A group of public hospitals is about to tender for a telepresence robot. They're short of specialists at night, so a doctor at home drives it to the bedside, talks to the patient and is seen at about life size. Expect 100 a year. The doctor should look out from 1.4 to 1.6 m, turn the view 150 degrees either way without moving the base, and look 20 degrees up and 50 down into a bed. The patient needs a private handset. Nurses need a printer for orders, a 3.5 mm stethoscope socket and a BNC video input. Link is 2.4 GHz wireless; mains comes on the usual C13 cord, 100 to 240 V.

Wards are tight: 650 mm wide, 900 deep, 1.8 m tall and 120 kg at most. It has to slip sideways along a bed without turning first, do 0.8 m/s in any direction, climb 1:12 ramps and cross the 30 mm gap at a lift door. Somebody will lean on it: a slow push of 130 N at 1.5 m, from any side, mustn't tip it over. It runs 8 hours on a charge and is ready again after 10 on the plug. It must warn the driver of things half a metre away all round, stop at a button, stay put on a ramp when the power dies, and refuse to drive off while plugged in. Staff must be able to push a dead one out of the way. No finger traps in the moving head, please, and it gets wiped down daily with disinfectant.

The tender also asks that a hospital technician can change the batteries with hand tools. We're a small machine-building shop. We can't take on injection moulds for this, and final assembly is two people at a bench.

**Design reasoning**

**What the ward asks of it**

I plan on 100 kg, or 981 N. A 1:12 ramp then pulls with 81 N. A push of 130 N at 1.5 m is a tipping moment of 195 N m. These two and the sideways travel settle the base.

**1. Sideways past a bed: three driven balls**

Two wheels and a castor cannot move sideways. Wheels with small rollers round their rims can, but sideways they run on a roller of some 25 mm, which drops into a 30 mm lift gap. A 152 mm ball sinks only 1.5 mm there. I use three polyurethane balls, one in the nose and two behind, with drive axes 120 degrees apart.

Two 50 mm steel roller sets lie on each ball and turn end over end. The robot's weight presses them on, about 170 N each, so no spring is needed. Each set has a main roller and two barrel rollers at its poles, which let the ball roll freely across the drive.

- Speed: 345 rpm on a 25 mm radius gives 0.90 m/s in the slowest direction.
- Ramp: straight up, the two rear balls share 81 N at 30 degrees, so 47 N or 3.6 N m each. The motor gives 3 N m x 76/25 = 9 N m.
- Lift gap: the rear balls carry about 690 N up a slope of 0.2, so 138 N, against about 205 N from the drives.
- Bearings: one roller set may briefly carry a whole ball's load. A push towards a rear ball can put all 981 N on it, so 981/cos 18° = 1,030 N, shared by two 6000 bearings rated at about 2 kN each. On an end roller it bends the 3 mm pin to about 780 MPa (515 N x 4 mm a side), so hardened pin and cheek are to be load-tested.

**2. Staying upright on a narrow base: skids**

With one ball in the nose, the widest triangle that 650 x 900 mm allows is 498 by 748 between centres. Its inscribed radius is 180 mm, so a ball lifts at 981 x 0.18/1.5 = 118 N. That already misses the target, and it leaves no room for bumper or housings. So the balls stay inside the body, and eight acetal skids hang 15 mm off the floor near its edge. The robot leans by 5 degrees or more and lands on them. The tipping line over them lies about 252 mm from the mass centre, and the lean costs 30, so it holds 0.222 x 981/1.5 = 145 N.

**3. A shift of energy, as low as it will go**

Mean draw is estimated at 100 W: computer 35, screen 15, cameras and rangers 13, fan and amplifiers 17, travel 20. Four sealed lead-acid blocks of 12 V, 22 Ah hold 1,056 Wh. Lithium would save about 18 kg, but exactly where weight helps: the mass centre rises from about 327 to 368 mm and the push limit falls to about 116 N. Lead stays. The blocks lie in two stacks across the base, in the 203 mm between the front and rear drives.

**4. Standing still with no current**

Each motor has a spring-applied brake that holds 9 N m at its ball. The stop button, the watchdog, a flat battery or live mains at the inlet all drop the travel relay and leave the robot braked. A T-handle at the back lifts all three brakes through Bowden cables, for pushing a dead robot.

**5. A head that looks down into a bed**

Pan and tilt axes cross 1,355 mm up, which puts the lenses at 1,532, and at 1,403 when they look 50 degrees down. With the axes 10 mm lower they would miss 1.4 m there by 7 mm. The 305 x 229 mm screen shows a face at about full size.

- Pan: a 0.95 N m gear motor and a 4:1 belt give 3.5 N m after the belt's loss. Head and neck, about 8 kg, need an estimated 1 N m to reach 90 degrees/s in a quarter second. Two 6808 bearings carry a hollow spindle for the cables.
- Tilt: a spur or belt drive would need a brake. A single-start worm with a lead angle of 3.6 degrees holds the head by itself. The head's unbalance is estimated at 1.3 N m; a clutch slips at 4.8, below the wheel's rated 7, so a hand on the screen cannot break teeth.

**6. No place for a finger**

The neck is a deep C. Its nose is a drum about the tilt axis, which turns in the screen's back at a steady 2 mm. Elsewhere the neck stays 25 mm or more off the head through the whole tilt.

The neck's heel rises backward from the pan axis. Over a bare shoulder its gap would widen from about 15 mm to 26, a wedge that draws a finger in as the neck turns. So a round disc of 120 mm turns with the neck, a steady 3 mm above a collar of the same size. At the disc's edge the heel lies 1,160 mm up and the shoulder 1,134 at most, which leaves 26 mm.

**7. Seeing round itself**

Thirty infrared rangers ring the skirt and seven look out at the waist. Each reads 10 to 80 cm.

**8. A frame inside, a skin outside**

A 10 mm aluminium plate carries drives and batteries. Posts lift a 6 mm deck, and a pedestal of 4 mm sheet rises from it to the head. At the skids' limit, 145 N at 1.5 m puts 173 N m on the pedestal's foot. Over 200 mm that is 866 N a side, and about 28 MPa in the bent flange, against some 190 for the sheet. The 6 mm deck is bent harder, because its rear posts stand 56 mm inside the pedestal's screws; that is to be tested. The shells bear none of the head's load, so they can be thin and come off.

**How the pieces are made, at 100 a year**

- Plates, brackets, tray and pedestal: laser-cut aluminium, bent where needed, with threads tapped in the sheet.
- Ball housings, neck and drive parts: turned or milled aluminium and steel. Dowels set the places that matter.
- Rollers that drive the balls: hardened stainless steel, ground.
- Large shells: ABS formed over one mould each; band and torso are split where they are widest, so that they draw off straight.
- Sensor rails, console, bezel and neck covers: printed PA12, which needs no mould.
- Bumper: one press-moulded EPDM ring.
- Bought: balls, gear motors, belts, bearings, worm wheel, batteries, amplifiers, charger, computer, screen, cameras, rangers, handset, printer and sockets.

**Cables**

The head's loom hangs free for 0.7 m, so 170 degrees of pan twists it by 243 degrees a metre. Rear devices are wired to a console fixed to the pedestal, and the torso's back carries no lead.

**Building it up**

1. Build the three drives on the bench, with belts tightened by sliding the motors.
2. Weld the rim to the plate, stretch on the bumper, add skids and battery box, and bolt in the drives. Balls go in from below, behind felt wipers.
3. Fit posts, deck, power units, batteries and straps.
4. Erect the pedestal with its boards, lower the skirt over it and slide on the band's two parts.
5. Mount pan drive and console, wire them, and close the torso.
6. Lay the disc on the pan spindle, build neck and head upwards, and the neck covers last.

For new batteries, undo six screws and draw the front band forward. With leads and strap off, the upper block slides out over the bumper; the lower one lifts and follows.

**Checked against the tender**

- Size: met, 590 wide, 789 deep, 1,643 tall with the head level.
- Mass: met, 100 kg planned of 120.
- Sideways travel and 0.8 m/s: met, 0.90 m/s.
- Ramp: met for drive and brakes. The rear skids dip 14 of their 15 mm at its foot, and the balls flatten a little under load, so they may just touch; to be tested. If they do, they must be shortened and the push limit worked out again. Anything steeper will scrape.
- Lift gap: met by calculation, to be tested.
- Push of 130 N: balance met by calculation at 145 N, slowly applied; the deck's strength under it is to be tested. A ball already lifts at about 63 N, so the robot rocks before it holds.
- Eight hours: 800 of 1,056 Wh at the estimated draw, so met with new batteries; to be tested. Such deep use shortens battery life; when to change them has to be worked out from the maker's cycle curve.
- Ready in 10 hours: with the robot switched off, 33 Ah at 6 A takes 5.6 hours plus the final taper; to be tested.
- View: met, 170 degrees each way, 25 up, 60 down. The lenses are at 1,532 mm with the head level and at 1,403 when it looks 50 degrees down.
- Life-size face, handset, printer, sockets, wireless and mains: met, by a screen 229 mm high, a 58 mm printer, 3.5 mm and BNC sockets, a 2.4 GHz radio and a C14 inlet. For a private call the volume knob silences the loudspeaker.
- Warning at half a metre: to be tested for broad things that reach the skirt's rangers, 307 mm up; missed for lower ones, slim ones, stairs, and table tops behind, where the waist has no ranger. Half a metre out, the two nose beams are 0.4 m apart and the rear ones up to 0.25 m, and the waist's only straight-ahead one ends under 0.4 m past the bumper, so a drip stand can go unseen. The nose, the skirt's rear and the waist's back need more rangers. No sensor looks down and the bumper has no switch, so stairs depend on the driver's camera. Rangers that look at the floor and a contact strip in the bumper must stop the drives. To be worked out: how far ahead they must see the floor to stop from full speed, which is 0.90 m/s sideways but 0.90/cos 30° = 1.04 m/s straight ahead, yet not halt at a lift gap; where all the added rangers fit, and how the controller, with three inputs left, takes them; and how the robot backs off once the strip is pressed.
- Stop button and holding on a ramp: met. The button drops the travel relay, and even 81 N on one ball is 6.2 N m, against the 9 its brake holds.
- No driving while plugged in: missed, as it holds only while the mains is live. With a dead wall socket, or the inlet's own switch off, the robot does not notice its cord. A switch that the plug itself presses must drop the travel relay. C13 plugs differ in the shape of their grip, so the switch's place has to be worked out on the hospitals' own cords.
- Pushing a dead robot: not shown. The handle frees the brakes, but must be held out with about 45 N meanwhile, and the push that the gearheads then ask is to be measured.
- Finger traps: met between head and neck by the gaps above, and between neck and shoulder by the disc, with a steady slit of 3 mm under it and 26 mm or more beyond its edge.
- Wiping: with a damp cloth only, and open until the outer screws are changed and the painted ABS, acrylic pane and printed PA12 are tested in the hospitals' own disinfectants. Disinfectant would strip the oil from blackened counterweights, so they are painted, and the steel tilt pin, which lies open between neck and arms, is nickel-plated. The screws in the counterweights, neck covers, screen's back, torso's back and fan are still blackened and would rust likewise; they must be stainless steel, as the hatch's are. The 36 open sensor windows rule out spraying.
- Battery change with hand tools: met.
- No injection moulds: met, as shells are formed, the bumper pressed and covers printed.
- Two people at a bench: open, as 100 kg must come off it. A hoist, or a low bench with a ramp, has to be planned.

One more trade-off: the roller sets have gaps between their rollers, so each ball briefly rests on one set. Some rumble is likely, and must be measured for wards at night. At peak torque the rollers slip.

The model below is still without the added nose and rear rangers, the floor rangers, the contact strip, the plug's switch and the stainless outer screws; its release waits for them all.

design.py (build123d, millimetres) builds the pieces and their assembly, and ends with product, the parts list, where each made piece names the folder of its shop programs. Its other words: bodies: what moves as one, the first standing still; joins: how the copies of a body hold; joints: a tree, each at 0 in the pose drawn; couples: gears, screws, belts and cables; rolls: how it runs on the floor; cables: drawn only; order: each copy with the way it comes from, and how far; show: about six seconds of the product at work; along: threaded on before the wire is fixed; yearly: how many are made in a year; spec: the ratings, loads, sizes and flows of such a product; drives: what moves each axis; tools: tool points with their payload. Part 1 of 5:

FILE: design.py
import contextlib
import functools
import math

from build123d import *


# ---- Skin
WALL = 3.5  # formed ABS shells
PRINT_WALL = 2.5
BOND = 0.15  # glue line behind the shells
SEAM, PAINT = 0.6, 0.05  # between the shells, and on them
# A plan: y of its widest line, half width, front quarter, rear quarter.
# A quarter: depth, radius of the face, of the corner and of the side, draft at the widest line.
BASE_PLAN = (-60, 258, (480, 90), (235, 500, 150, 240, 0))
SKIRT_PLAN = (-10, 201, (450, 22), (138, 500, 105, 180, 0))
BUMPER_TOP, SKIRT_Z, SKIRT_PLAN_Z = 116, 272, 495
BAND_Z = BUMPER_TOP + SEAM  # the band slides off over the bumper
BAND_TUCK = 4  # the band's foot lies this far inside the base plan
SKIRT_EDGE_R, SKIRT_SLANT = 7, 1.045
SKIRT_OPENING = (-51, 244, 278, 12)  # y, width, depth, corner
HOOD_AT = Location((0, -301, 471), (34.5, 0, 0))
HATCH_T, HATCH_FRAME_T = 1.5, 4
HATCH_EDGE = 0.3  # broken for the hand and the paint
HATCH_SIDE, HATCH_TIP = ((58, 4), (61, -104), (24, -220)), -233
HATCH_SCREWS = [(-49, -4), (49, -4), (-48, -137), (48, -137), (0, -222)]
HATCH_OPENING = (-378, 68, 120, 15)  # y, width, depth, corner
BUMPER_SECTION = [(18, 32, 0), (37, 32, 9), (37, 70, 7), (31.5, 73, 1), (31, 86, 5), (23, 89, 2), (23, BUMPER_TOP, 12), (-4.5, BUMPER_TOP, 1), (-4.5, 101, 0), (14, 101, 0), (14, 60, 0), (18, 60, 0)]  # out from the plan, z, radius
BUMPER_LUG, BUMPER_LUG_L, BUMPER_LUG_RUNS = [(20, 34, 0), (20, 50, 0), (14, 50, 0), (14, 46, 0)], 70, (120, 400, -280, -60)  # they hook under the base plate
TORSO_AT = Location((0, -72, 458), (-8, 0, 0))
WAIST_Z, TORSO_H = 226, 624
TORSO_ROWS = [
    (0, (0, 188, (208, 1500, 80, 480, 3), (185, 400, 120, 240, 3))),
    (WAIST_Z, (0, 164, (128, 1500, 72, 300, 3), (150, 400, 105, 160, 3))),
    (TORSO_H, (0, 202, (134, 1500, 102, 200, 3), (135, 700, 100, 150, 3))),
]
CAP_AT = TORSO_AT * Pos(0, 0, TORSO_H)
CAP_PLAN = (0, 208, (134, 1500, 106, 200, 0), (135, 700, 100, 150, 0))  # its back lies over the torso's rim, which takes a leaning hand
CAP_H, CAP_CROWN_R, CAP_CROWN_Y, CAP_EDGE_R, CAP_DRAFT = 43, 1300, -95, 19, 3
CAP_SKIN = 0.18  # paint, and the sheet that stays thicker on the crown
CAP_SCREW, CAP_HOLE = (110, -106), (-50, 56)  # the hole: y and diameter
COLLAR_D, COLLAR_BORE, COLLAR_TOP = 120, 48, 1140
WINDOW_W, WINDOW_H, WINDOW_R = 18, 33, 3
WINDOW_INDEX = 22.5  # the windows are cut from directions this many degrees apart
SKIRT_WINDOW_Z, SKIRT_WINDOW_FIRST, SKIRT_WINDOW_PITCH, SKIRT_WINDOWS = 307, 31, 61.5, 10
REAR_WINDOW_PITCH, REAR_WINDOWS, REAR_BAND_SCREWS = 70, 5, (70, 280)  # a side, along the plan from its back: the ring of rangers is closed
BAND_SCREW_Z, BAND_SCREWS = 260, (99, 268, 445)  # along the plan from its nose
RAIL_Z, RAIL_T, RAIL_SPLIT_Y, RAIL_END_Y, RAIL_REAR_X = 250, 4, -367, -35, 125
RANGER, RANGER_GAP, RANGER_PITCH, RANGER_EAR, SEAT_T, SEAT_FOOT = (13, 29.5, 13.5), 5, 37, (7.5, 1.5), 10, (-29, -23)
RANGER_SOCKET = (7, 12, 10)  # for a keyed three-way plug
SHELL_POST_RUNS, SHELL_POST_IN, POST_LUG = (185, -0.01), 28, (28, 8, 6)  # along the plan, in from it; diameter, roof and depth of a post's socket
WAIST_WINDOW_Z, WAIST_WINDOWS = 190, (108, 170, 232)
WAIST_RAIL_Z, CHEST_LUG_Z, LUG_X, LUG_H, LUG_T = 136, (525, 565), 110, 20, 12
SLOT_W, SLOT_H, SLOT_BACK_Y = 85, 25, -108
PANE_T, SLOT_RANGER_Y = 2, -91
SILL_Y, SILL_DEPTH, SILL_T = -141, (7, 22), 1.5
SPEAKER_Z, SPEAKER_CUT, SPEAKER_RING_D, GRILLE_D = 478, 136, 162, 136
SPEAKER_FACE_Y, SPEAKER_SEAT_Y, SPEAKER_PITCH, SPEAKER_HOLE, GRILLE_T = -142, -131, 81.5, 93, 1.5
GRILLE_HOLES = (2.5, 5.5, 118)  # diameter, pitch, field
KNOB_X, KNOB_Z, KNOB_D = -62, 566, 28
CONSOLE_W, CONSOLE_Z, CONSOLE_H, CONSOLE_Y, CONSOLE_T = 160, 420, 330, 123, 3
STOP_AT, FAN_AT, PRINTER_AT, INLET_AT, JACK_AT, VIDEO_AT, CORD_AT = (40, 545), (-32, 540), (0, 425), (0, 300), (30, 358), (-30, 358), (-45, 274)  # on the console
CONSOLE_R, CONSOLE_RIM, STOP_HOLE, FAN, PRINTER_CUT, PRINTER_PITCH, INLET_CUT, INLET_PITCH, JACK_D, VIDEO_D = 14, 8, 22, (60, 25, 50), (103, 57), 116, (27.5, 47.5), 40, 6, 10
FAN_DUCT = 6  # between the 3 mm slots and the blades
POWER_AT, POWER_HOLE, POWER_DEEP, POWER_TRAVEL = (0, 358), 16, 28, 2  # the power switch, on the console
RELEASE_AT, RELEASE_BARREL, RELEASE_ROD, RELEASE_TEE, RELEASE_TRAVEL = (34, 490), (19, 45), (8, 28), (14, 50), 17  # the brakes' pull handle: diameters and lengths
BACK_SCREW, BACK_BOSS, INSERT = (50, 11), (16, 9), (5, 6)  # across, and beyond the console's opening; diameter and depth; hole and length of an M4 insert
HANDSET_RUN, HANDSET_Z = 118, 514  # a run: along the torso's back from its middle
CRADLE, CRADLE_FACE, CRADLE_CUP, HANDSET = (60, 170, 5), 6, (30, 54), (48, 164, 40)
CUP_ROWS = [(0, 0.3, 0.6), (24, 1.2, 2.6), (30, 3.3, 5.6)]  # height over the cup's floor, play at each side and in front

# ---- Base
PLATE_Z, PLATE_T, PLATE_OUT, BALL_HOLE, PLATE_EDGE = 50, 10, 18, 156, 0.5
RIM_OUT, RIM_T, RIM_H, RIM_GAP = 14, 4, 40, 1
BATTERY, BATTERY_Y, BATTERY_POLE = (167, 181, 77), -217, (75, 15)  # a block lies on its side, terminals outward, and passes between bumper and skirt
STACK_H = 2 * BATTERY[2]
BOX_T, BOX_H, STRAP_T, STRAP_W, STRAP_FOOT, STRAP_REACH, STRAP_SCREW = 1.5, 120, 4, 56, 45, 32, (184, 16)
GUSSET_TOP, GUSSET_TIP, GUSSET_TOE, GUSSET_R = 140, 22, 12, 5  # a strap's side flanges: height, depth at the top, height of toe and relief, corner
PAD_W, PAD_T, PAD_DROP = 50, 4, 140  # 6 mm foam, squeezed by a third
# The skids clear the foot of a 1:12 ramp. They land when the robot leans by 5 to 9 degrees, and then bear a push of 145 N at a height of 1.5 m.
SKID_Z, SKID_D, SKID_EDGE, SKID_GRIP, SKID_RUNS = 15, 34, 3, 14, (320, 480, 580, -160)
DECK_Z, DECK_T, POST_D, POSTS = 300, 6, 20, [(-92, -324), (92, -324), (0, -112), (-60, 88), (60, 88)]
DECK_OUTLINE = [(28, -424), (28, -339), (104, -339), (130, -300), (130, 82), (66, 102)]  # its tongue carries the fuses under the hatch
DECK_CABLE_HOLES = [(-72, -70, 30), (72, -70, 30), (0, -320, 14)]  # x, y, diameter
GROMMETS = {30: 6, 25: 3, 20: 4, 14: 6}  # hole: panel

# ---- Ball drive, x along its axis
BALL_R = 76
DRIVES = [Location((0, -425, 0), (0, 0, -90)), Location((146, -20, 0), (0, 0, 30)), Location((-146, -20, 0), (0, 0, 150))]
FLANGE_Z, FLANGE_T, FLANGE_R, HOUSING_R, HOUSING_TOP = 100, 11, 101, 84, 192
SOCKET_R, THROAT_R, CHANNEL_Z, CHANNEL_W, HORN_L = 80, 45, 142, 122, 74
HOUSING_BOLT_R, SPACER_D = 93, 15
DRIVE_PLATE_T, DRIVE_PLATE_W, DRIVE_PLATE_Z, MOTOR_PLATE_W, MOTOR_PLATE_TOP = 12, 150, 145, 70, 282
PLATE_SCREW_Y, PLATE_SCREW_Z, PLATE_DOWEL_Z, PLATE_DOWEL = 67.5, (153, 184), 168.5, (4, 16)
ROLLER_R, ROLLER_Y, ROLLER_HALF, ROLLER_MOUTH = 25, 31, 19, 30
BALL_SINK = 0.45  # 170 N of the robot's weight press each roller this far into the ball
ROLLER_Z = BALL_R + math.sqrt((BALL_R + ROLLER_R - BALL_SINK) ** 2 - ROLLER_Y**2)
END_ROLLER_Z, END_ROLLER_HALF, END_PIN, END_PIN_GRIP = 17.5, 10, 3, 0.025
# The end rollers' bushes run dry on an h6 pin; their flanges take the drive's force along the roller, with 0.1 of play at each wall.
END_ROLLER_BORE, END_BUSH, END_FLANGE, END_FLANGE_PROUD = 4.5, (4.53, 3.03, 5), (7.5, 0.75), 0.2  # H6; outside as sold, bore as fitted, length; diameter, thickness
CHEEK_L, CHEEK_W, CHEEK_HUB, CHEEK_HUB_Z, CHEEK_UNDER, CHEEK_SEAT, CHEEK_TOP = 72, 18, 26, 7.5, 19.5, 20.5, 24.5
CHEEK_GROOVES = [(18, 19.8), (44, 21.5)]  # width and floor; they keep the frame 0.85 or more off the ball
CHEEK_DOWEL, CHEEK_DOWEL_Y = (3, 10), 6
CHEEK_POCKET = (16, 20.6, 2, 9.6)  # length, width, corner, floor
BLOCK_X, BLOCK_T, JOURNAL_D, COLLAR_R = 26, 10, 10, 6.5
IDLE_END, DRIVE_END, JOURNAL_FLAT = 45, 72, (58, 4)
GUIDE_R, GUIDE_L, GUIDE_PIN, GUIDE_PLAY = 12, 27, 6, 0.1
FORK_X, FORK_T, FORK_W, FORK_GAP, FORK_Z, FORK_BRIDGE, FORK_SCREW = 79, 20, 40, 28, 66, 10, (92, 9)
RING_R, RING_H, RING_LIP, RING_FOOT_R, RING_BORE, RING_SCREW_R, RING_GRIP = 100, 22, 5, 72, (61.5, 73.5), 88, 8
WIPER_D, WIPER_BORE, WIPER_T, WIPER_SEAT = 164, 141.5, 3, 2.7  # felt, clamped between the ring and the base plate
HTD5 = dict(pitch=5, width=9, back=1.17, land=0.57, groove=(3.2, 2.16), tooth=(2.9, 1.9), flange=1.5)
HTD3 = dict(pitch=3, width=9, back=0.8, land=0.38, groove=(2.0, 1.28), tooth=(1.8, 1.1), flange=1.2)
DRIVE_TEETH, DRIVE_BELT_TEETH, PULLEY_X, PULLEY_FACE, HUB_L, ROLLER_PHASE = 30, 75, 50, 10.3, 8, 42
MOTOR_Z = ROLLER_Z + math.sqrt((((DRIVE_BELT_TEETH - DRIVE_TEETH) * HTD5["pitch"] - 2 * ROLLER_Y) / 2) ** 2 - ROLLER_Y**2)
MOTOR_D, MOTOR_PCD, MOTOR_BOSS, MOTOR_SLIDE = 60, 70, 32, 4  # the screws lie outside the pulley and clear of the belt
# Each brake has a hand release: a cam ring with a lever, which a cable through the deck lifts.
BRAKE_D, BRAKE_LEVER, LEVER_Z, LEVER_SWING, LEVER_SIDES = 48, (56, 4, 50, 10), -136.2, 20, (1, -1, 1)  # ring, thickness, reach and width of the lever; from the motor's face
ADJUSTER, BOWDEN_D, BOWDEN_WIRE, BOWDEN_BEND = (6, 12, 8, 24), 5, 1.5, 50  # thread, its reach each way, hexagon, height; sheath, wire and their least radius
# Ball bearings: bore, outside, width
B6000, B6001, B6901, B6801, B688, B6808 = (10, 26, 8), (12, 28, 8), (12, 24, 6), (12, 21, 5), (8, 16, 5), (40, 52, 7)

# ---- Pedestal
SHEET_T, BEND_R = 4, 4  # a full diameter of M4 thread
PEDESTAL_X, PEDESTAL_Y, PEDESTAL_TOP, PEDESTAL_DEPTH, PEDESTAL_FLANGE = 100, -25, 1030, (210, 140), 30
PEDESTAL_Z = DECK_Z + DECK_T
PEDESTAL_FOOT_SCREWS, PEDESTAL_TOP_SCREWS, PEDESTAL_SCREW_OUT = (-85, 0, 85), (-50, 50), 16
PEDESTAL_LIGHTS, PEDESTAL_LIGHT_D = [(-55, 370), (-48, 530), (-45, 690), (-42, 780), (-40, 870), (62, 370), (58, 480), (55, 590)], 40
TRAY_Z, TRAY_H, TRAY_FLANGE, TRAY_SCREW_Y, TRAY_SCREW_Z = 354, 546, 28, 19, (375, 620, 875)
EARTH_AT, TAG_T, TAG_D, TAG_L = (62, 765), 0.8, 4.5, 17
TRAY_CABLE_HOLES, TRAY_CABLE_D = [(-62, 462), (62, 462)], 20
BRACKET_W, BRACKET_LEG, BRACKET_FLANGE, BRACKET_SCREW, BRACKET_PLAIN, BRACKET_TAPPED = 30, 28, 42, (8, 19), 20, 33
SKIRT_BRACKET_Y, LUG_Y, LUG_Z, CONSOLE_BOSSES = (-25, 95), -20, (150, 545), [(78, 300), (45, 490)]  # in the torso's frame
BOARD, BOARD_Z, BOARD_HOLES, STANDOFF_H = (160, 110, 1.6), 800, (150, 100), 8
BOARD_PLUGS = {name: (24 * k - 60, y) for y, row in ((-44, ("front drive", "supply", "right drive", "left drive", "coil", "head drives")), (44, ("right skirt", "right waist", "serial", "stop", "left waist", "left skirt"))) for k, name in enumerate(row)} | {name: (68, 20 * k - 24) for k, name in enumerate(("battery", "charger", "home"))}
# Bought electrical units: length, width, height, pitch of the fixing holes
AMPLIFIER, HEAD_AMPLIFIER, CHARGER, CONTACTOR, FUSE = (129, 76, 25, 121), (76, 52, 22, 68), (150, 90, 40, 140), (64, 36, 42, 54), (84, 40, 28, 74)
UNIT_FOOT_T, TERMINAL_H = 3, 6
COMPUTER, CONVERTER, AUDIO = (200, 176, 52, 190), (120, 74, 32, 110), (76, 46, 20, 68)
AMPLIFIER_AT, CHARGER_AT, CONTACTOR_AT, FUSE_AT = [(-80, -238), (0, -238), (80, -238)], (0, 5), (-42, -112), (0, HATCH_OPENING[0])
HEAD_AMPLIFIER_AT, AUDIO_AT, COMPUTER_AT, CONVERTER_AT = [(-45, 630), (45, 630)], (0, 530), (0, 580), (0, 400)

# ---- Pan drive
PAN_Y, TILT_Z, PAN_POSE, TILT_POSE = -30, 1355, 2, 12
PAN_RANGE, TILT_RANGE = (-170, 170), (-25, 60)
TOP_T, TOP_FRONT, TOP_BACK = 6, -96, 74
TOP_Z = PEDESTAL_TOP + TOP_T
PAN_HOUSING_D, PAN_FLANGE_D, PAN_FLANGE_T, PAN_HOUSING_L, PAN_HOUSING_BORE, PAN_PCD = 64, 84, 6, 66, 49, 74
PAN_FLOAT = 0.5  # the upper bearing carries the head; the lower one's outer ring slides, with this much room to its shoulder
SPINDLE_D, SPINDLE_BORE, SPINDLE_Z, SPINDLE_SHOULDER, SPINDLE_TOP, SPINDLE_THREAD, SPINDLE_PCD = 46, 28, 966, 1068, 1145, 10, 37
PAN_TEETH, PAN_BELT_TEETH, PAN_CENTRES, PAN_PULLEY_COLLAR = (72, 18), 100, 78.2, 5
PAN_PIN_Z, PAN_PIN, PAN_STOP_R = 1082, (8, 45), 56
SMALL_MOTOR_D, SMALL_MOTOR_PCD, SMALL_MOTOR_BOSS, SMALL_SHAFT, SMALL_SHAFT_L = 32, 26, 16, 6, 28
PAN_STOP = (10, 60, 13, 16, 7)  # ISO 7379 shoulder screw: shoulder, its length, length of the M8 thread, head, its height
PAN_SWITCH_X, PAN_SWITCH_L, SWITCH_GAP = 48, 60, 1
PAN_SWITCH_Z = PAN_PIN_Z - PAN_PIN[0] / 2 - SWITCH_GAP - PAN_SWITCH_L
CAP_POST_D, CAP_POST_TIP = 18, (12, 20)

# ---- Neck, y and z from the crossing of the axes
NECK_AT = Location((0, PAN_Y, TILT_Z), (0, 0, PAN_POSE))
NECK_DISC_T, NECK_DISC_HUB, NECK_DISC_RIM = 2, 52, (-2, 1.5)  # thickness between spindle and neck, diameter there; the rim's z from the spindle's top, clear of the neck covers
NECK_W, NECK_EDGE_R, NECK_FOOT_Z = 62, 6, SPINDLE_TOP + NECK_DISC_T - TILT_Z
# Against finger traps: through the whole tilt the neck either stays 25 off the head, or runs round the axis at a steady gap of 2.
# Under it a round disc turns 3 over the collar. Past the disc's edge the heel is 25 or more over the cap, through the whole pan.
NECK_FRONT, NECK_FRONT_R = -37, 12
NECK_BACK = [(36, NECK_FOOT_Z, 0), (66, -185.5, 12), (212, -163, 60), (214, -38, 60)]  # y, z, radius, from the heel, which lies within the collar
LIMB_R, LIMB_ARC = 183, (-5, 38)  # the lower limb's top lies round the tilt axis, 25.5 outside the sweep of the bezel's edge; degrees back from plumb
BEND_Y, BEND_RADII, LIMB_CLEAR = 128, (20, 25), 25.5  # the inside of the bend; the upper limb stays so far off the screen's back at full tilt
NOSE_R, NOSE_BLEND, SHOULDER = 45, 4, (60, 8)  # the nose is a drum about the tilt axis; height and radius of the shoulder over the worm box
SOCKET_GAP, SOCKET_LIP, SOCKET_WINDOW = 2, 4, 44  # the drum turns in the screen's back, between two blunt lips
NECK_GAP, NECK_CHEEK_T, NECK_INSET = 36, 6, 3.5
FOOT_STEP_Y, FOOT_END_Y, FOOT_TOP_Z, FOOT_SKIN, FOOT_PLAY = 84, 142, -142, 2.5, 0.3  # the foot is solid through the neck's throat; the cheeks lie on its tail
FOOT_SCREWS, FOOT_BORE, FOOT_SPIGOT, FOOT_GRIP, FOOT_COUNTERBORE = [(94, -170), (134, -150)], 20, NECK_DISC_T + 2, 10, 7.5
GUTTER_W, GUTTER_Z, GUTTER_SLOPE = 16, -195.5, 17  # the cables' way through the foot: the height of its middle on the pan axis
CABLE_BUSH = (18, 12, 26, 1)  # it lines the foot's bore: its own bore, its length, its flange, the flange's thickness
COVER_SCREWS, FOOT_COVER_SCREW, NOSE_SCREW, COVER_GRIP, COVER_PIN_HOLE = [(170, -95), (85, -15)], (0, -197), (-22, 18), 5, 17
CLIP_SCREW, CLIP_SLOPE, CLIP_W, CLIP_T, LOOM_D, TILT_LEAD_D = (170, -134), 20, 10, 1.2, 7, 5
WORM_AT = Rot(-40, 0, 0)  # y along the worm
MODULE, WHEEL_TEETH, WHEEL_W, WORM_D, WORM_L, BACKLASH = 1, 50, 10, 16, 24, 0.1
WORM_CENTRES = (MODULE * WHEEL_TEETH + WORM_D) / 2
WORM_LEAD = math.pi * MODULE
WORM_BOX_Y, WORM_BEARING_Y = (-22, 44), (-20, 36)
WHEEL_SLOT_W, WHEEL_SLOT_R, WHEEL_SLOT_END, WHEEL_SLOTS = 12, 3.5, 25, [(11.5, -32), (4, -16)]  # floor and front
WORM_BOX_SCREWS, WORM_BOX_DOWELS, BOX_DOWEL = [(-17, 13.5), (29, 13.5), (29, -13.5)], [(-8, 13.5), (20, 13.5)], (4, 12)
MOTOR_FLANGE_T, MOTOR_FLANGE_SCREW, WORM_SCREW_Y = 8, 14.5, 30
CIRCLIP = (11.5, 1.1, 1)  # DIN 471 for 12: groove, its width, thickness
TILT_PIN_D, TILT_PIN_L, WHEEL_HUB, WHEEL_PIN_X, CROSS_PIN, BEARING_FLANGE = 12, 138, 20, -12.5, 4, (23, 1.1)
TILT_FLOAT = 0.2  # of the clutch's hub between the two bearings, so that the cheeks' screws clamp no ball
# Slip clutch: a disc spring, squeezed by 0.4 to 1460 N, clamps the greased wheel between flange and washer. It is set to slip under the wheel's
# rated 7 N m, so that 31 N on the bezel's edge moves the head, with or without power.
CLUTCH_TORQUE = 4.8
CLUTCH_D, CLUTCH_FLANGE_T, CLUTCH_WASHER_T, CLUTCH_FLATS, CLUTCH_PITCH = 40, 4, 2, 18, 1
DISC_BORE, DISC_T, DISC_FREE, DISC_SQUEEZE, CLUTCH_NUT = 20.4, 1.5, 2.65, 0.4, (32, 6)  # DIN 2093 B 40; lock nut KM4
SECTOR_R, TILT_OVERRUN = 30, 2  # the flange's sector lands on the worm box this many degrees past each end of the range
HOME_SWITCH, HOME_AT, HOME_SCREW_Y = (12, 27, 7), (25, 8), 39  # it lies along the worm, under its box, and sees the sector from 45 degrees down to the end

# ---- Head, y and z from the tilt axis
HEAD_AT = NECK_AT * Rot(TILT_POSE, 0, 0)
SCREEN_W, SCREEN_H, BEZEL_W, BEZEL_H, BEZEL_R, BEZEL_EDGE_R = 305, 229, 352, 282, 16, 13
FACE_Y, JOINT_Y, BACK_Y = -80, -62, -40
BACK_ROWS = [(JOINT_Y, BEZEL_W, BEZEL_H, BEZEL_R), (-57, 350, 280, 16), (-52, 338, 272, 16), (BACK_Y, 220, 250, 30)]  # y, width, height, corner
BEZEL_SCREW = (168.5, 100)
VESA = 100  # VESA MIS-D, M4
ARM_X, ARM_T, ARM_H, ARM_FRONT_H, ARM_TAIL, ARM_SCREW_Z = 60, 8, 30, 60, 130, 20  # a finger has 29 between arm and neck
PANEL, PANEL_FRONT_Y, PANEL_BOSS = (326, 254, 19.5), -77, 3.5
LOOM_HOLE_Z, LOOM_HOLE_D, VENT, VENT_X, VENT_Z = 0, 25, (28, 3), 90, (-90, 110, 8)
LOOM_SLOT_W, PANEL_SOCKET = 7.6, (22, 20, 6)
WEIGHT, WEIGHT_AT, WEIGHT_SCREWS = (20, 50, 70), (105, -18), (92, 118)
HEAD_SHEET_T = 3  # also its bend radius
HEAD_PLATE_Y, HEAD_PLATE_W, HEAD_PLATE_Z, SHELF_W, SHELF_Z, SHELF_END = -51, 180, (-110, 118), 100, 146, 8
SHELF_SCREWS, SHELF_HOLE = [(-14, -36), (14, -36), (-14, -2), (14, -2)], (-36, 14)
POD_ROWS = [(-90, 73, 199, 26), (-70, 79, 211, 28), (-35, 78, 222, 30), (-8, 74, 226, 32), (6, 68, 222, 31), (14, 59, 214, 28)]  # y, half width, top, corner
FIN_ROWS = [(-64, 14, 261), (-42, 17, 274), (-12, 17, 288), (2, 15, 288), (9, 10, 281)]  # y, half width, top
FIN_FOOT = (27, 205)
LENS_X, LENS_Z, LENS_Y, LENS_R, LENS_OPENING = 43, 177, -103, 31, 42
POD_FOOT_Z, BARREL_L, CAMERA, CAMERA_Y, CAMERA_LENS = 142, 26, (48, 66), -78, (36, 8)  # the cameras
MIC_Z, MIC_D, MIC_L = 246, 14, 45
MIC_ARCH, BRIDGE_HALF, LENS_STEPS = (13, 19, 208, 4), 24, 3  # the arch: radius, half width and height of its foot, rise
CAMERA_PLATE = (-82, 8, 136, 22)  # front, back, width, corner
CAMERA_SCREWS, POD_SCREWS = [(43, -62), (58, -22)], [(0, -70), (-56, -4), (56, -4)]
ANTENNA_X, ANTENNA_Z, ANTENNA_RISE, ANTENNA_L, ANTENNA_ELBOW = 72, 112, 37, 116, 40
HEAD_CABLE_X = 13

PITCH = {3: 0.5, 4: 0.7, 5: 0.8, 6: 1, 8: 1.25}
CLEAR = {3: 3.4, 4: 4.5, 5: 5.5, 6: 6.6, 8: 9}
LEAD_IN, SEAT_FIT = 0.5, 0.01  # a bearing's tight seat is N7 in a bore, and k5 or j5 on a shaft
BORE_UNDER = 0.005  # a 6000's bore is made up to 0.008 under its size, so that a k5 journal grips it by 0.01
SLIP_FIT, END_FLOAT = 0.01, 0.1  # a sliding seat is H7 or g6; a pair of bearings has this much end float at least
SLOT_TRAVEL, SLOT_PLAY = 1, 0.02  # of two dowels, one locates in a round hole; the other only clocks, in a slot that points at the first
SIDES = (-1, 1)
X, Y, Z = Vector(1, 0, 0), Vector(0, 1, 0), Vector(0, 0, 1)
LOW = (Align.CENTER, Align.CENTER, Align.MIN)
HIGH = (Align.CENTER, Align.CENTER, Align.MAX)
CUT = Mode.SUBTRACT


# ================================================================ features


def polar(r, degrees):
    return r * math.cos(math.radians(degrees)), r * math.sin(math.radians(degrees))


def square(r):
    """Four places on a circle, on its diagonals."""
    return [polar(r, 45 + 90 * k) for k in range(4)]


def facing(at, way, x_dir=None):
    return Location(Plane(origin=at, x_dir=x_dir, z_dir=way))


def plain(at, d, depth, along=-Z):
    """A drilled through hole."""
    return dict(at=Vector(at), along=Vector(along), d=d, depth=depth, through=True)


def reamed(at, d, depth, along=-Z, through=True, lead=False):
    return dict(plain(at, d, depth, along), ream=True, through=through, lead=lead)


def tapped(at, d, depth, along=-Z, through=True, pitch=None):
    """A thread of that depth; a blind one is drilled three pitches deeper."""
    return dict(plain(at, d, depth, along), pitch=pitch or PITCH[d], through=through)


def seat_of(bearing):
    """The bore that grips a bearing's outer ring."""
    return bearing[1] - SEAT_FIT


def slip_of(bearing):
    """The bore that an outer ring slides into."""
    return bearing[1] + SLIP_FIT


def grip_of(pin):
    """The reamed hole that grips an m6 dowel."""
    return round(0.997 * pin, 2)


def dowel_slot(at, toward, pin):
    """The slot of the dowel that stands at one place, in line with its mate at the other."""
    with BuildSketch() as sketch, Locations(at):
        SlotCenterToCenter(SLOT_TRAVEL, pin + SLOT_PLAY, rotation=math.degrees(math.atan2(toward[1] - at[1], toward[0] - at[0])))
    return sketch.sketch.face()


def drill(holes):
    for h in holes:
        with Locations(facing(h["at"] - h["along"], -h["along"])):
            Cylinder(h["d"] / 2, h["depth"] + 1 + h["through"], align=HIGH, mode=CUT)
            if h.get("lead"):
                with Locations((0, 0, -1)):
                    Cone(h["d"] / 2, h["d"] / 2 + LEAD_IN, LEAD_IN, align=HIGH, mode=CUT)
            if "pitch" in h and not h["through"]:
                Cylinder((h["d"] - h["pitch"]) / 2, h["depth"] + 1 + 3 * h["pitch"], align=HIGH, mode=CUT)


def block(x, y, z, mode=Mode.ADD):
    """A box between pairs of coordinates."""
    with Locations((sum(x) / 2, sum(y) / 2, sum(z) / 2)):
        Box(abs(x[1] - x[0]), abs(y[1] - y[0]), abs(z[1] - z[0]), mode=mode)


def rod(d, z0, z1, mode=Mode.ADD):
    with Locations((0, 0, (z0 + z1) / 2)):
        Cylinder(d / 2, abs(z1 - z0), mode=mode)


def rounded_outline(corners):
    """A face through (x, y, radius) corners."""
    with BuildSketch() as sketch:
        Polygon(*[c[:2] for c in corners], align=None)
        for x, y, r in corners:
            if r:
                fillet(sketch.vertices().sort_by_distance((x, y, 0))[0], r)
    return sketch.sketch.face()


def turned(profile):
    """The (radius, z) profile as a face, ready to revolve about z; a third number is the radius of the arc that leads there."""
    with BuildSketch(Plane.XZ) as sketch:
        with BuildLine():
            for a, b in zip(profile, profile[1:] + profile[:1]):
                RadiusArc(a[:2], b[:2], b[2]) if len(b) > 2 else Line(a[:2], b[:2])
        make_face()
    return sketch.sketch.face()


def bent_section(path, t, r):
    """A sheet of thickness t along the middle line through path, bent with inside radius r."""
    with BuildSketch() as sketch:
        with BuildLine():
            FilletPolyline(*path, radius=r + t / 2)
        trace(line_width=t)
    return sketch.sketch


def quarter(half, deep, face, corner=None, side=None, draft=0):
    """Tangent arcs (x, y, radius, from, to) from the middle of a face round to the widest line."""
    first = (0, deep - face)
    if corner is None:
        side = (half**2 + first[1] ** 2 - face**2) / (2 * (half - face))
        turn = math.degrees(math.atan2(side - half, first[1]))
        return [(*first, face, 0, turn), (half - side, 0, side, turn, 90)]
    last = (half - polar(side, draft)[0], -polar(side, draft)[1])
    apart, way = math.dist(first, last), math.degrees(math.atan2(last[1] - first[1], last[0]))
    swing = math.degrees(math.acos((apart**2 + (face - corner) ** 2 - (side - corner) ** 2) / (2 * apart * (face - corner))))
    middle = max(((polar(face - corner, way + k * swing)[0], first[1] + polar(face - corner, way + k * swing)[1]) for k in SIDES), key=sum)
    a, b = (math.degrees(math.atan2(middle[0] - c[0], middle[1] - c[1])) for c in (first, last))
    return [(*first, face, 0, a), (*middle, corner, a, b), (*last, side, b, 90 - draft)]


def arcs(plan):
    """The plan's +x half, from nose to back; an angle is that of the outward normal, from -y."""
    y, half, front, rear = plan
    return [(cx, y - cy, r, a, b) for cx, cy, r, a, b in quarter(half, *front)] + [(cx, y + cy, r, 180 - b, 180 - a) for cx, cy, r, a, b in quarter(half, *rear)[::-1]]


def on_arc(arc, angle, out=0, z=0):
    return Vector(arc[0] + polar(arc[2] + out, angle)[1], arc[1] - polar(arc[2] + out, angle)[0], z)


def outline(plan, z, out=0):
    half = arcs(plan)
    nose, back = half[0], half[-1]
    ring = [(-x, y, r, -b, -a) for x, y, r, a, b in half[-2:0:-1]] + [(*nose[:3], -nose[4], nose[4])] + half[1:-1] + [(*back[:4], 360 - back[3])]
    ends = [(on_arc(p, p[4], out, z) + on_arc(q, q[3], out, z)) / 2 for p, q in zip(ring[-1:] + ring, ring)]
    return Wire([Edge.make_three_point_arc(a, on_arc(arc, (arc[3] + arc[4]) / 2, out, z), b) for arc, a, b in zip(ring, ends, ends[1:] + ends[:1])])


def station(plan, run, z, side=1):
    """The point and outward normal at a run along the plan from its nose; a negative run counts from its back."""
    lengths = [arc[2] * math.radians(arc[4] - arc[3]) for arc in arcs(plan)]
    run %= sum(lengths)
    for arc, length in zip(arcs(plan), lengths):
        if run <= length:
            angle = arc[3] + math.degrees(run / arc[2])
            at = on_arc(arc, angle, 0, z)
            return Vector(side * at.X, at.Y, z), Vector(side * polar(1, angle)[1], -polar(1, angle)[0], 0)
        run -= length


def blend(a, b, t):
    return tuple(blend(p, q, t) if isinstance(p, tuple) else p + (q - p) * t for p, q in zip(a, b))


def torso_plan(z):
    (z0, low), (z1, high) = TORSO_ROWS[:2] if z < WAIST_Z else TORSO_ROWS[1:]
    return blend(low, high, (z - z0) / (z1 - z0))


def surface(solid, at, way):
    """Where a line leaves the solid going that way, and the normal there."""
    return max(solid.find_intersection_points(Axis(at, way)), key=lambda hit: hit[0].dot(Vector(way)))


def upright(at, way):
    """A frame with z that way and y upward."""
    return facing(at, way, Z.cross(way))


# ================================================================ base


def on_plate(frame, x, y):
    return (*tuple((frame * Pos(x, y)).position)[:2], PLATE_T)


def round_base(runs, inset=0):
    """Places on both sides of the base, at those runs along its plan and that far inside it."""
    places = [at - way * inset for run in runs for at, way in (station(BASE_PLAN, run, 0, side) for side in SIDES)]
    return sorted({(round(at.X) + 0, round(at.Y)) for at in places})


RING_SCREWS = [polar(RING_SCREW_R, 90 * k) for k in range(4)]
STRAP_SCREWS = [(i * STRAP_SCREW[0], j * STRAP_SCREW[1]) for i in SIDES for j in SIDES]
SKIDS, SHELL_POSTS = round_base(SKID_RUNS), round_base(SHELL_POST_RUNS, SHELL_POST_IN)
BASE_PLATE_HOLES = (
    [tapped(on_plate(drive, *p), 8, PLATE_T) for drive in DRIVES for p in square(HOUSING_BOLT_R)]
    + [tapped((*p, PLATE_T), 6, PLATE_T) for p in SKIDS]
    + [tapped(on_plate(drive, *p), 5, PLATE_T) for drive in DRIVES for p in RING_SCREWS]
    + [tapped((x, BATTERY_Y + y, PLATE_T), 6, PLATE_T) for x, y in STRAP_SCREWS]
    + [plain((x, y, PLATE_T), CLEAR[8], PLATE_T) for x, y in POSTS + SHELL_POSTS]
)


def make_base_plate(machined=True):
    with BuildPart() as plate:
        with BuildSketch():
            add(Face(outline(BASE_PLAN, 0, PLATE_OUT)))
            with Locations(*DRIVES):
                Circle(BALL_HOLE / 2, mode=CUT)
            with Locations((0, BATTERY_Y)), GridLocations(BATTERY[0], 0, 2, 1):
                RectangleRounded(BATTERY[0] - 60, BATTERY[1] - 60, 20, mode=CUT)
        extrude(amount=PLATE_T)
        if machined:
            chamfer(plate.edges().group_by(Axis.Z)[0], PLATE_EDGE)  # a hand reaches the underside
            drill(BASE_PLATE_HOLES)
    return plate.part


def make_rim():
    with BuildPart() as rim:
        with BuildSketch():
            add(Face(outline(BASE_PLAN, 0, RIM_OUT)))
            add(Face(outline(BASE_PLAN, 0, RIM_OUT - RIM_T)), mode=CUT)
            Rectangle(RIM_GAP, 1000, align=(Align.CENTER, Align.MIN), mode=CUT)  # the butt joint
        extrude(amount=RIM_H)
    return rim.part


def make_bumper():
    nose, path = Plane(on_arc(arcs(BASE_PLAN)[0], 0), x_dir=-Y, z_dir=-X), outline(BASE_PLAN, 0)
    section, hook = (nose * rounded_outline(corners) for corners in (BUMPER_SECTION, BUMPER_LUG))
    with BuildPart() as lugs:
        with Locations(*[upright(*station(BASE_PLAN, run, PLATE_Z, side)) for side in SIDES for run in BUMPER_LUG_RUNS]):
            Box(BUMPER_LUG_L, BUMPER_LUG_L, BUMPER_LUG_L)
        sweep(hook, path, mode=Mode.INTERSECT)
    with BuildPart() as bumper:  # it is stretched over the rim, and comes off the same way
        sweep(section, path)
        add(lugs.part)
    return bumper.part


SKID_H, SKID_COUNTERBORE, SKID_WASHER = PLATE_Z - SKID_Z, 19, (18, 1.6, 6.4)
SKID_PROFILE = [(SKID_D / 2 - SKID_EDGE, 0), (SKID_D / 2, SKID_EDGE), (SKID_D / 2, SKID_H)]


def make_skid():
    with BuildPart() as skid:
        revolve(turned([(0, 0)] + SKID_PROFILE + [(0, SKID_H)]), Axis.Z)
        rod(CLEAR[6], 0, SKID_H, CUT)
        rod(SKID_COUNTERBORE, 0, SKID_H - SKID_GRIP, CUT)
    return skid.part


BOX_INSIDE = (2 * BATTERY[0] + 2 * PAD_T, BATTERY[1] + 1.5)
BOX_L = BOX_INSIDE[0] + 2 * STRAP_FOOT
BOX_PATH = [(-(BOX_INSIDE[1] + BOX_T) / 2, BOX_H), (-(BOX_INSIDE[1] + BOX_T) / 2, BOX_T / 2), ((BOX_INSIDE[1] + BOX_T) / 2, BOX_T / 2), ((BOX_INSIDE[1] + BOX_T) / 2, BOX_H)]
BOX_WALL_L = BOX_INSIDE[0] - 80  # it leaves the batteries' ends bare for the hands
BOX_TAB = STRAP_W + 20
STRAP_X, STRAP_TOP = (BOX_INSIDE[0] + STRAP_T) / 2, STACK_H + PAD_T + STRAP_T / 2
STRAP_PATH = [(BATTERY[0] - STRAP_REACH, STRAP_TOP), (STRAP_X, STRAP_TOP), (STRAP_X, STRAP_T / 2), (BOX_L / 2, STRAP_T / 2)]
STRAP_HOLES = [plain((x, y, STRAP_T), CLEAR[6], STRAP_T) for x, y in STRAP_SCREWS if x > 0]
STRAP_BACK, GUSSET_X, GUSSET_Y = STRAP_X - STRAP_T / 2, STRAP_X + 1.5 * STRAP_T, STRAP_W / 2 + 1.5 * STRAP_T  # a flange's flat begins at this x
GUSSET_PATH = [(BOX_L / 2, -GUSSET_Y), (STRAP_X, -GUSSET_Y), (STRAP_X, GUSSET_Y), (BOX_L / 2, GUSSET_Y)]
GUSSET_EDGE = [(GUSSET_X, GUSSET_TOE, 0), (GUSSET_X, 0, 0), (BOX_L / 2, 0, 0), (BOX_L / 2, GUSSET_TOE, GUSSET_R), (STRAP_BACK + GUSSET_TIP, GUSSET_TOP, GUSSET_R)]  # x, z, radius


def make_battery_box():
    with BuildPart() as box:
        extrude(Plane.YZ * bent_section(BOX_PATH, BOX_T, BOX_T), BOX_WALL_L / 2, both=True)
        Box(BOX_L, BOX_TAB, BOX_T, align=LOW)
        drill(plain((x, y, BOX_T), CLEAR[6], BOX_T) for x, y in STRAP_SCREWS)
    return box.part


def make_battery_strap():
    with BuildPart() as strap:  # it holds two batteries by their outer ends, and lifts off beside the deck
        # Two flanges stand on the box beside the foot, and keep the strap upright when the robot bumps sideways.
        extrude(bent_section(GUSSET_PATH, STRAP_T, STRAP_T), GUSSET_TOP, dir=Z)
        extrude(Plane.XZ * rounded_outline(GUSSET_EDGE + [(STRAP_BACK, GUSSET_TOP, 0), (STRAP_BACK, GUSSET_TOE, 0)]), BOX_TAB / 2, both=True, mode=Mode.INTERSECT)
        extrude(Plane.XZ * bent_section(STRAP_PATH, STRAP_T, STRAP_T), STRAP_W / 2, both=True)
        drill(STRAP_HOLES)
    return strap.part


POST_L = DECK_Z - PLATE_Z - PLATE_T
POST_HOLES = [tapped((0, 0, POST_L), 8, 22, through=False), tapped((0, 0, 0), 8, 22, Z, through=False)]


def make_deck_post():
    with BuildPart() as post:
        rod(POST_D, 0, POST_L)
        drill(POST_HOLES)
    return post.part


def feet(unit, at, turn=0):
    """The two fixing holes of a bought unit."""
    return [(at[0] + polar(k * unit[3] / 2, turn)[0], at[1] + polar(k * unit[3] / 2, turn)[1]) for k in SIDES]


DECK_UNITS = [("Drive amplifier", AMPLIFIER, at, 90) for at in AMPLIFIER_AT] + [("Charger", CHARGER, CHARGER_AT, 90), ("Contactor", CONTACTOR, CONTACTOR_AT, 0), ("Fuse block", FUSE, FUSE_AT, 90)]
PEDESTAL_FEET = [(k * (PEDESTAL_X + PEDESTAL_SCREW_OUT), PEDESTAL_Y + y) for k in SIDES for y in PEDESTAL_FOOT_SCREWS]
LEVER_EYES = [(drive * Pos(HORN_L / 2 + LEVER_Z + BRAKE_LEVER[1] / 2, side * BRAKE_LEVER[2], MOTOR_Z)).position for drive, side in zip(DRIVES, LEVER_SIDES)]
ADJUSTERS = [(round(eye.X, 1), round(eye.Y, 1)) for eye in LEVER_EYES]
DECK_HOLES = [tapped((*p, DECK_T), 4, DECK_T) for _, *unit in DECK_UNITS for p in feet(*unit)] + [tapped((*p, DECK_T), 6, DECK_T) for p in PEDESTAL_FEET + ADJUSTERS]


def make_deck(drilled=True):
    with BuildPart() as deck:
        with BuildSketch():
            add(rounded_outline([(x, y, 8) for x, y in DECK_OUTLINE] + [(-x, y, 8) for x, y in DECK_OUTLINE[::-1]]))
            for x, y, d in DECK_CABLE_HOLES:
                with Locations((x, y)):
                    Circle(d / 2, mode=CUT)
            with Locations(*POSTS):
                Circle(CLEAR[8] / 2, mode=CUT)
        extrude(amount=DECK_T)
        drill(DECK_HOLES * drilled)
    return deck.part


# ================================================================ ball drive

SOCKET_MOUTH = math.sqrt(SOCKET_R**2 - (FLANGE_Z - BALL_R) ** 2)
SOCKET_TOP = BALL_R + math.sqrt(SOCKET_R**2 - THROAT_R**2)
HOUSING_OUTSIDE = [(HOUSING_R - 1, HOUSING_TOP), (HOUSING_R, HOUSING_TOP - 1), (HOUSING_R, FLANGE_Z + FLANGE_T), (FLANGE_R, FLANGE_Z + FLANGE_T), (FLANGE_R, FLANGE_Z + 1), (FLANGE_R - 1, FLANGE_Z)]
HOUSING_INSIDE = [(SOCKET_MOUTH, FLANGE_Z), (THROAT_R, SOCKET_TOP, -SOCKET_R), (THROAT_R, HOUSING_TOP)]
FORK_SCREWS = [(FORK_SCREW[0], k * FORK_SCREW[1]) for k in SIDES]
FORKS = [Rot(0, 0, 90 * k) for k in range(4)]
HOUSING_FLANGE_HOLES = [plain((*p, FLANGE_Z + FLANGE_T), CLEAR[8], FLANGE_T) for p in square(HOUSING_BOLT_R)] + [plain((fork * Pos(*p, FLANGE_Z + FLANGE_T)).position, CLEAR[5], FLANGE_T) for fork in FORKS for p in FORK_SCREWS]
PLATE_SCREWS = [(k * PLATE_SCREW_Y, z) for k in SIDES for z in PLATE_SCREW_Z]
PLATE_DOWELS = [(k * PLATE_SCREW_Y, PLATE_DOWEL_Z) for k in SIDES]
HOUSING_HORN_HOLES = [tapped((k * HORN_L / 2, *p), 5, 11, -k * X, through=False) for k in SIDES for p in PLATE_SCREWS] + [reamed((k * HORN_L / 2, *p), grip_of(PLATE_DOWEL[0]), 9, -k * X, through=False, lead=True) for k in SIDES for p in PLATE_DOWELS]


def make_ball_housing():
    with BuildPart() as housing:
        revolve(turned(HOUSING_OUTSIDE + HOUSING_INSIDE), Axis.Z)
        block((-FLANGE_R, FLANGE_R), (-CHANNEL_W / 2, CHANNEL_W / 2), (CHANNEL_Z, HOUSING_TOP), CUT)
        for k in SIDES:
            block((k * HORN_L / 2, k * FLANGE_R), (-FLANGE_R, FLANGE_R), (CHANNEL_Z, HOUSING_TOP), CUT)
        drill(HOUSING_FLANGE_HOLES + HOUSING_HORN_HOLES)
    return housing.part


# The upright plates lie with their inner face on z = 0; their y is the height above the floor.
ROLLER_SEATS = [(k * ROLLER_Y, ROLLER_Z) for k in SIDES]
SEAT_THROUGH, SEAT_DEEP = B6000[1] - 4, B6000[2] + END_FLOAT  # the journals grip the inner rings; the outer rings slide into these seats
BEARING_PLATE_OUTLINE = [(-DRIVE_PLATE_W / 2, DRIVE_PLATE_Z, 3), (DRIVE_PLATE_W / 2, DRIVE_PLATE_Z, 3), (DRIVE_PLATE_W / 2, HOUSING_TOP, 3), (-DRIVE_PLATE_W / 2, HOUSING_TOP, 3)]
MOTOR_PLATE_SIDE = [(DRIVE_PLATE_W / 2, HOUSING_TOP, 3), (MOTOR_PLATE_W / 2 + 10, HOUSING_TOP, 10), (MOTOR_PLATE_W / 2, MOTOR_PLATE_TOP, 6)]
MOTOR_PLATE_OUTLINE = BEARING_PLATE_OUTLINE[:2] + MOTOR_PLATE_SIDE + [(-x, y, r) for x, y, r in MOTOR_PLATE_SIDE[::-1]]
DRIVE_PLATE_HOLES = [plain((*p, 0), CLEAR[5], DRIVE_PLATE_T, Z) for p in PLATE_SCREWS]
BEARING_PLATE_DOWELS, MOTOR_PLATE_DOWELS = PLATE_DOWELS[::-1], PLATE_DOWELS  # round hole, slot; the plates face each other, and both locate on the same horn
MOTOR_SCREWS = [(x, MOTOR_Z + y) for x, y in square(MOTOR_PCD / 2)]


def make_bearing_plate(corners=BEARING_PLATE_OUTLINE, dowels=BEARING_PLATE_DOWELS):
    hole, slot = dowels
    with BuildPart() as plate:
        extrude(rounded_outline(corners), DRIVE_PLATE_T, dir=Z)
        extrude(dowel_slot(slot, hole, PLATE_DOWEL[0]), DRIVE_PLATE_T, dir=Z, mode=CUT)
        chamfer(plate.faces().sort_by(Axis.Z)[0].inner_wires().edges(), LEAD_IN)
        with Locations(*ROLLER_SEATS):
            rod(SEAT_THROUGH, 0, DRIVE_PLATE_T, CUT)
            rod(slip_of(B6000), 0, SEAT_DEEP, CUT)
            Cone(slip_of(B6000) / 2 + LEAD_IN, slip_of(B6000) / 2, LEAD_IN, align=LOW, mode=CUT)
        drill(DRIVE_PLATE_HOLES + [reamed((*hole, 0), PLATE_DOWEL[0], DRIVE_PLATE_T, Z, lead=True)])
    return plate.part


MOTOR_SLOTS = [(0, MOTOR_Z, MOTOR_BOSS + 0.4)] + [(*p, CLEAR[5]) for p in MOTOR_SCREWS]  # place and width


def make_motor_plate():
    with BuildPart() as plate:
        add(make_bearing_plate(MOTOR_PLATE_OUTLINE, MOTOR_PLATE_DOWELS))
        with BuildSketch():  # the motor slides up to tighten the belt
            for x, y, width in MOTOR_SLOTS:
                with Locations((x, y)):
                    SlotCenterToCenter(MOTOR_SLIDE, width, rotation=90)
        extrude(amount=DRIVE_PLATE_T, mode=CUT)
    return plate.part


# Transmission roller: it turns end over end about x; the main roller spins about z, the end rollers about y.
ROLLER_RIM = math.sqrt(ROLLER_R**2 - ROLLER_HALF**2)
ROLLER_SHOULDER, ROLLER_BORE = 1, 21
ROLLER_SEAT_Z = ROLLER_SHOULDER + B6901[2]

ROLLER_HALF_BORE = [(ROLLER_MOUTH / 2, ROLLER_HALF), (ROLLER_MOUTH / 2, ROLLER_SEAT_Z), (B6901[1] / 2 + LEAD_IN, ROLLER_SEAT_Z), (seat_of(B6901) / 2, ROLLER_SEAT_Z - LEAD_IN), (seat_of(B6901) / 2, ROLLER_SHOULDER), (ROLLER_BORE / 2, ROLLER_SHOULDER)]


def make_main_roller():
    with BuildPart() as roller:
        revolve(turned([(ROLLER_RIM, -ROLLER_HALF), (ROLLER_RIM, ROLLER_HALF, -ROLLER_R)] + ROLLER_HALF_BORE + [(r, -z) for r, z in ROLLER_HALF_BORE[::-1]]), Axis.Z)
        fillet(roller.edges().filter_by(GeomType.CIRCLE).filter_by(lambda e: abs(e.radius - ROLLER_MOUTH / 2) < 0.01 and abs(e.center().Z) < ROLLER_HALF - 1), 0.5)
    return roller.part


END_ROLLER_RIM = math.sqrt(ROLLER_R**2 - END_ROLLER_HALF**2) - END_ROLLER_Z
END_RECESS, END_RECESS_Z, END_LEAD_IN = END_FLANGE[0] + 0.2, END_ROLLER_HALF + END_FLANGE_PROUD - END_FLANGE[1], 0.4
END_HALF_BORE = [(END_RECESS / 2, END_ROLLER_HALF), (END_RECESS / 2, END_RECESS_Z), (END_ROLLER_BORE / 2 + END_LEAD_IN, END_RECESS_Z), (END_ROLLER_BORE / 2, END_RECESS_Z - END_LEAD_IN)]


def make_end_roller():
    with BuildPart() as roller:
        revolve(turned([(END_ROLLER_RIM, -END_ROLLER_HALF), (END_ROLLER_RIM, END_ROLLER_HALF, -ROLLER_R)] + END_HALF_BORE + [(r, -z) for r, z in END_HALF_BORE[::-1]]), Axis.Z)
    return roller.part


BLOCK_SCREW_X = BLOCK_X + BLOCK_T / 2
CHEEK_SPIGOT_END, CHEEK_COLLAR = 0.5, 15
CHEEK_SPIGOT, CHEEK_COLLAR_Z = B6901[0] - SLIP_FIT, ROLLER_SEAT_Z + END_FLOAT / 2  # the roller grips the outer rings; the spigots slide into the inner rings
CHEEK_HOLES = [plain((k * BLOCK_SCREW_X, 0, CHEEK_TOP), CLEAR[4], CHEEK_TOP - CHEEK_SEAT) for k in SIDES]
CHEEK_PIN_HOLE = reamed((0, CHEEK_HUB / 2, END_ROLLER_Z), END_PIN - END_PIN_GRIP, CHEEK_HUB, -Y)
CHEEK_DOWELS = [reamed((k * BLOCK_SCREW_X, k * CHEEK_DOWEL_Y, CHEEK_TOP), CHEEK_DOWEL[0], CHEEK_TOP - CHEEK_SEAT) for k in SIDES]  # they centre the journals
CHEEK_BLEND = 5


@functools.cache
def cheek_outline():
    with BuildSketch() as sketch:
        Rectangle(CHEEK_L, CHEEK_W)
        Circle(CHEEK_HUB / 2)
        fillet(sketch.vertices().filter_by(lambda v: abs(v.X) < CHEEK_HUB / 2), CHEEK_BLEND)
    return sketch.sketch.face()


def make_roller_cheek():
    with BuildPart() as cheek:
        extrude(Pos(0, 0, CHEEK_UNDER) * cheek_outline(), CHEEK_TOP - CHEEK_UNDER, dir=Z)
        rod(CHEEK_HUB, CHEEK_HUB_Z, CHEEK_UNDER)
        rod(CHEEK_COLLAR, CHEEK_COLLAR_Z, CHEEK_HUB_Z)
        rod(CHEEK_SPIGOT, CHEEK_SPIGOT_END, CHEEK_COLLAR_Z)
        chamfer(cheek.edges().group_by(Axis.Z)[0], 0.4)
        for k in SIDES:  # seats that clock the journals
            block((k * BLOCK_X, k * CHEEK_L), (-CHEEK_W, CHEEK_W), (0, CHEEK_SEAT), CUT)
        for width, floor in CHEEK_GROOVES:
            block((-width / 2, width / 2), (-CHEEK_HUB, CHEEK_HUB), (floor, CHEEK_TOP), CUT)
        with BuildSketch(Plane.XY.offset(CHEEK_POCKET[3])):
            RectangleRounded(*CHEEK_POCKET[:3])
        extrude(amount=CHEEK_TOP, mode=CUT)
        drill(CHEEK_HOLES + CHEEK_DOWELS + [CHEEK_PIN_HOLE])
    return cheek.part


# A journal lies along z, its block's inner face on z = 0.
JOURNAL_BLANK = 2 * math.ceil(math.hypot(CHEEK_SEAT, CHEEK_W / 2))
JOURNAL_HOLES = [tapped((0, k * CHEEK_SEAT, BLOCK_T / 2), 4, 10, -k * Y, through=False) for k in SIDES]
JOURNAL_DOWELS = [reamed((k * CHEEK_DOWEL_Y, k * CHEEK_SEAT, BLOCK_T / 2), grip_of(CHEEK_DOWEL[0]), 7, -k * Y, through=False) for k in SIDES]


def journal_profile(end):
    seat, top, seat_end = (JOURNAL_D + 0.5 * SEAT_FIT) / 2, end - BLOCK_X, IDLE_END - BLOCK_X  # k5
    r = seat if end == IDLE_END else JOURNAL_D / 2 - 0.01
    step = [(r, seat_end + 2), (seat, seat_end + 1)] * (end > IDLE_END)
    return [(r - LEAD_IN, top), (r, top - LEAD_IN), *step, (seat, BLOCK_T + 1), (COLLAR_R, BLOCK_T + 1), (COLLAR_R, BLOCK_T)]


def make_idle_journal(end=IDLE_END):
    with BuildPart() as journal:
        Box(CHEEK_W, 2 * CHEEK_SEAT, BLOCK_T, align=LOW)
        revolve(turned([(0, end - BLOCK_X)] + journal_profile(end) + [(0, BLOCK_T)]), Axis.Z)
        drill(JOURNAL_HOLES + JOURNAL_DOWELS)
    return journal.part


def make_drive_journal():
    with BuildPart() as journal:
        add(make_idle_journal(DRIVE_END))
        block((JOURNAL_FLAT[1], JOURNAL_D), (-JOURNAL_D, JOURNAL_D), (JOURNAL_FLAT[0] - BLOCK_X, DRIVE_END), CUT)  # flat for the pulley's screw
    return journal.part


GUIDE_X = BALL_R + GUIDE_R + GUIDE_PLAY
FORK_HOLES = [tapped((*p, FLANGE_Z), 5, FORK_BRIDGE) for p in FORK_SCREWS]
FORK_PIN_HOLE = reamed((GUIDE_X, FORK_W / 2, BALL_R), grip_of(GUIDE_PIN), FORK_W, -Y, lead=True)


def make_guide_fork():
    with BuildPart() as fork:
        block((FORK_X, FORK_X + FORK_T), (-FORK_W / 2, FORK_W / 2), (FORK_Z, FLANGE_Z))
        block((FORK_X, FORK_X + FORK_T), (-FORK_GAP / 2, FORK_GAP / 2), (FORK_Z, FLANGE_Z - FORK_BRIDGE), CUT)
        drill(FORK_HOLES + [FORK_PIN_HOLE])
    return fork.part


GUIDE_BORE = GUIDE_PIN + 0.1
GUIDE_PROFILE = [(GUIDE_R - 1, GUIDE_L / 2), (GUIDE_R, GUIDE_L / 2 - 1), (GUIDE_R, -GUIDE_L / 2)]


def make_guide_roller():
    with BuildPart() as roller:
        revolve(turned(GUIDE_PROFILE + [(GUIDE_BORE / 2, -GUIDE_L / 2), (GUIDE_BORE / 2, GUIDE_L / 2)]), Axis.Z)
    return roller.part


RING_OUTSIDE = [(RING_FOOT_R, 0), (RING_R, RING_H - RING_LIP), (RING_R, RING_H)]
RING_COUNTERBORE, RING_SLOPE = 10, (RING_BORE[1] - RING_BORE[0]) / RING_H
RING_INSIDE = [(WIPER_D / 2 + 0.2, RING_H), (WIPER_D / 2 + 0.2, RING_H - WIPER_SEAT), (RING_BORE[1] - RING_SLOPE * WIPER_SEAT, RING_H - WIPER_SEAT), (RING_BORE[0], 0)]


def make_retainer_ring():
    with BuildPart() as ring:
        revolve(turned(RING_OUTSIDE + RING_INSIDE), Axis.Z)
        with Locations(*RING_SCREWS):
            rod(CLEAR[5], 0, RING_H, CUT)
            rod(RING_COUNTERBORE, 0, RING_H - RING_GRIP, CUT)
    return ring.part


def make_wiper():
    with BuildPart() as wiper:  # it keeps water, lint and grit off the rollers
        with BuildSketch():
            Circle(WIPER_D / 2)
            Circle(WIPER_BORE / 2, mode=CUT)
        extrude(amount=WIPER_T)
    return wiper.part


# ================================================================ pedestal

# A shell bracket's flange has its outer face on z = 0; its leg lies on x = 0 and points to -z.
BRACKET_PATH = [(SHEET_T / 2, -BRACKET_LEG), (SHEET_T / 2, -SHEET_T / 2), (BRACKET_FLANGE, -SHEET_T / 2)]
BRACKET_LEG_HOLES = [plain((SHEET_T, k * BRACKET_SCREW[0], -BRACKET_SCREW[1]), CLEAR[4], SHEET_T, -X) for k in SIDES]
BRACKET_FLANGE_HOLES = [plain((BRACKET_PLAIN, 0, 0), CLEAR[4], SHEET_T), tapped((BRACKET_TAPPED, 0, 0), 4, SHEET_T)]


def make_shell_bracket():
    with BuildPart() as bracket:
        extrude(Plane.XZ * bent_section(BRACKET_PATH, SHEET_T, BEND_R), BRACKET_W / 2, both=True)
        drill(BRACKET_LEG_HOLES + BRACKET_FLANGE_HOLES)
    return bracket.part


def skirt_brackets(side):
    return [TORSO_AT * facing((side * PEDESTAL_X, y, -WALL), Z, side * X) for y in SKIRT_BRACKET_Y]
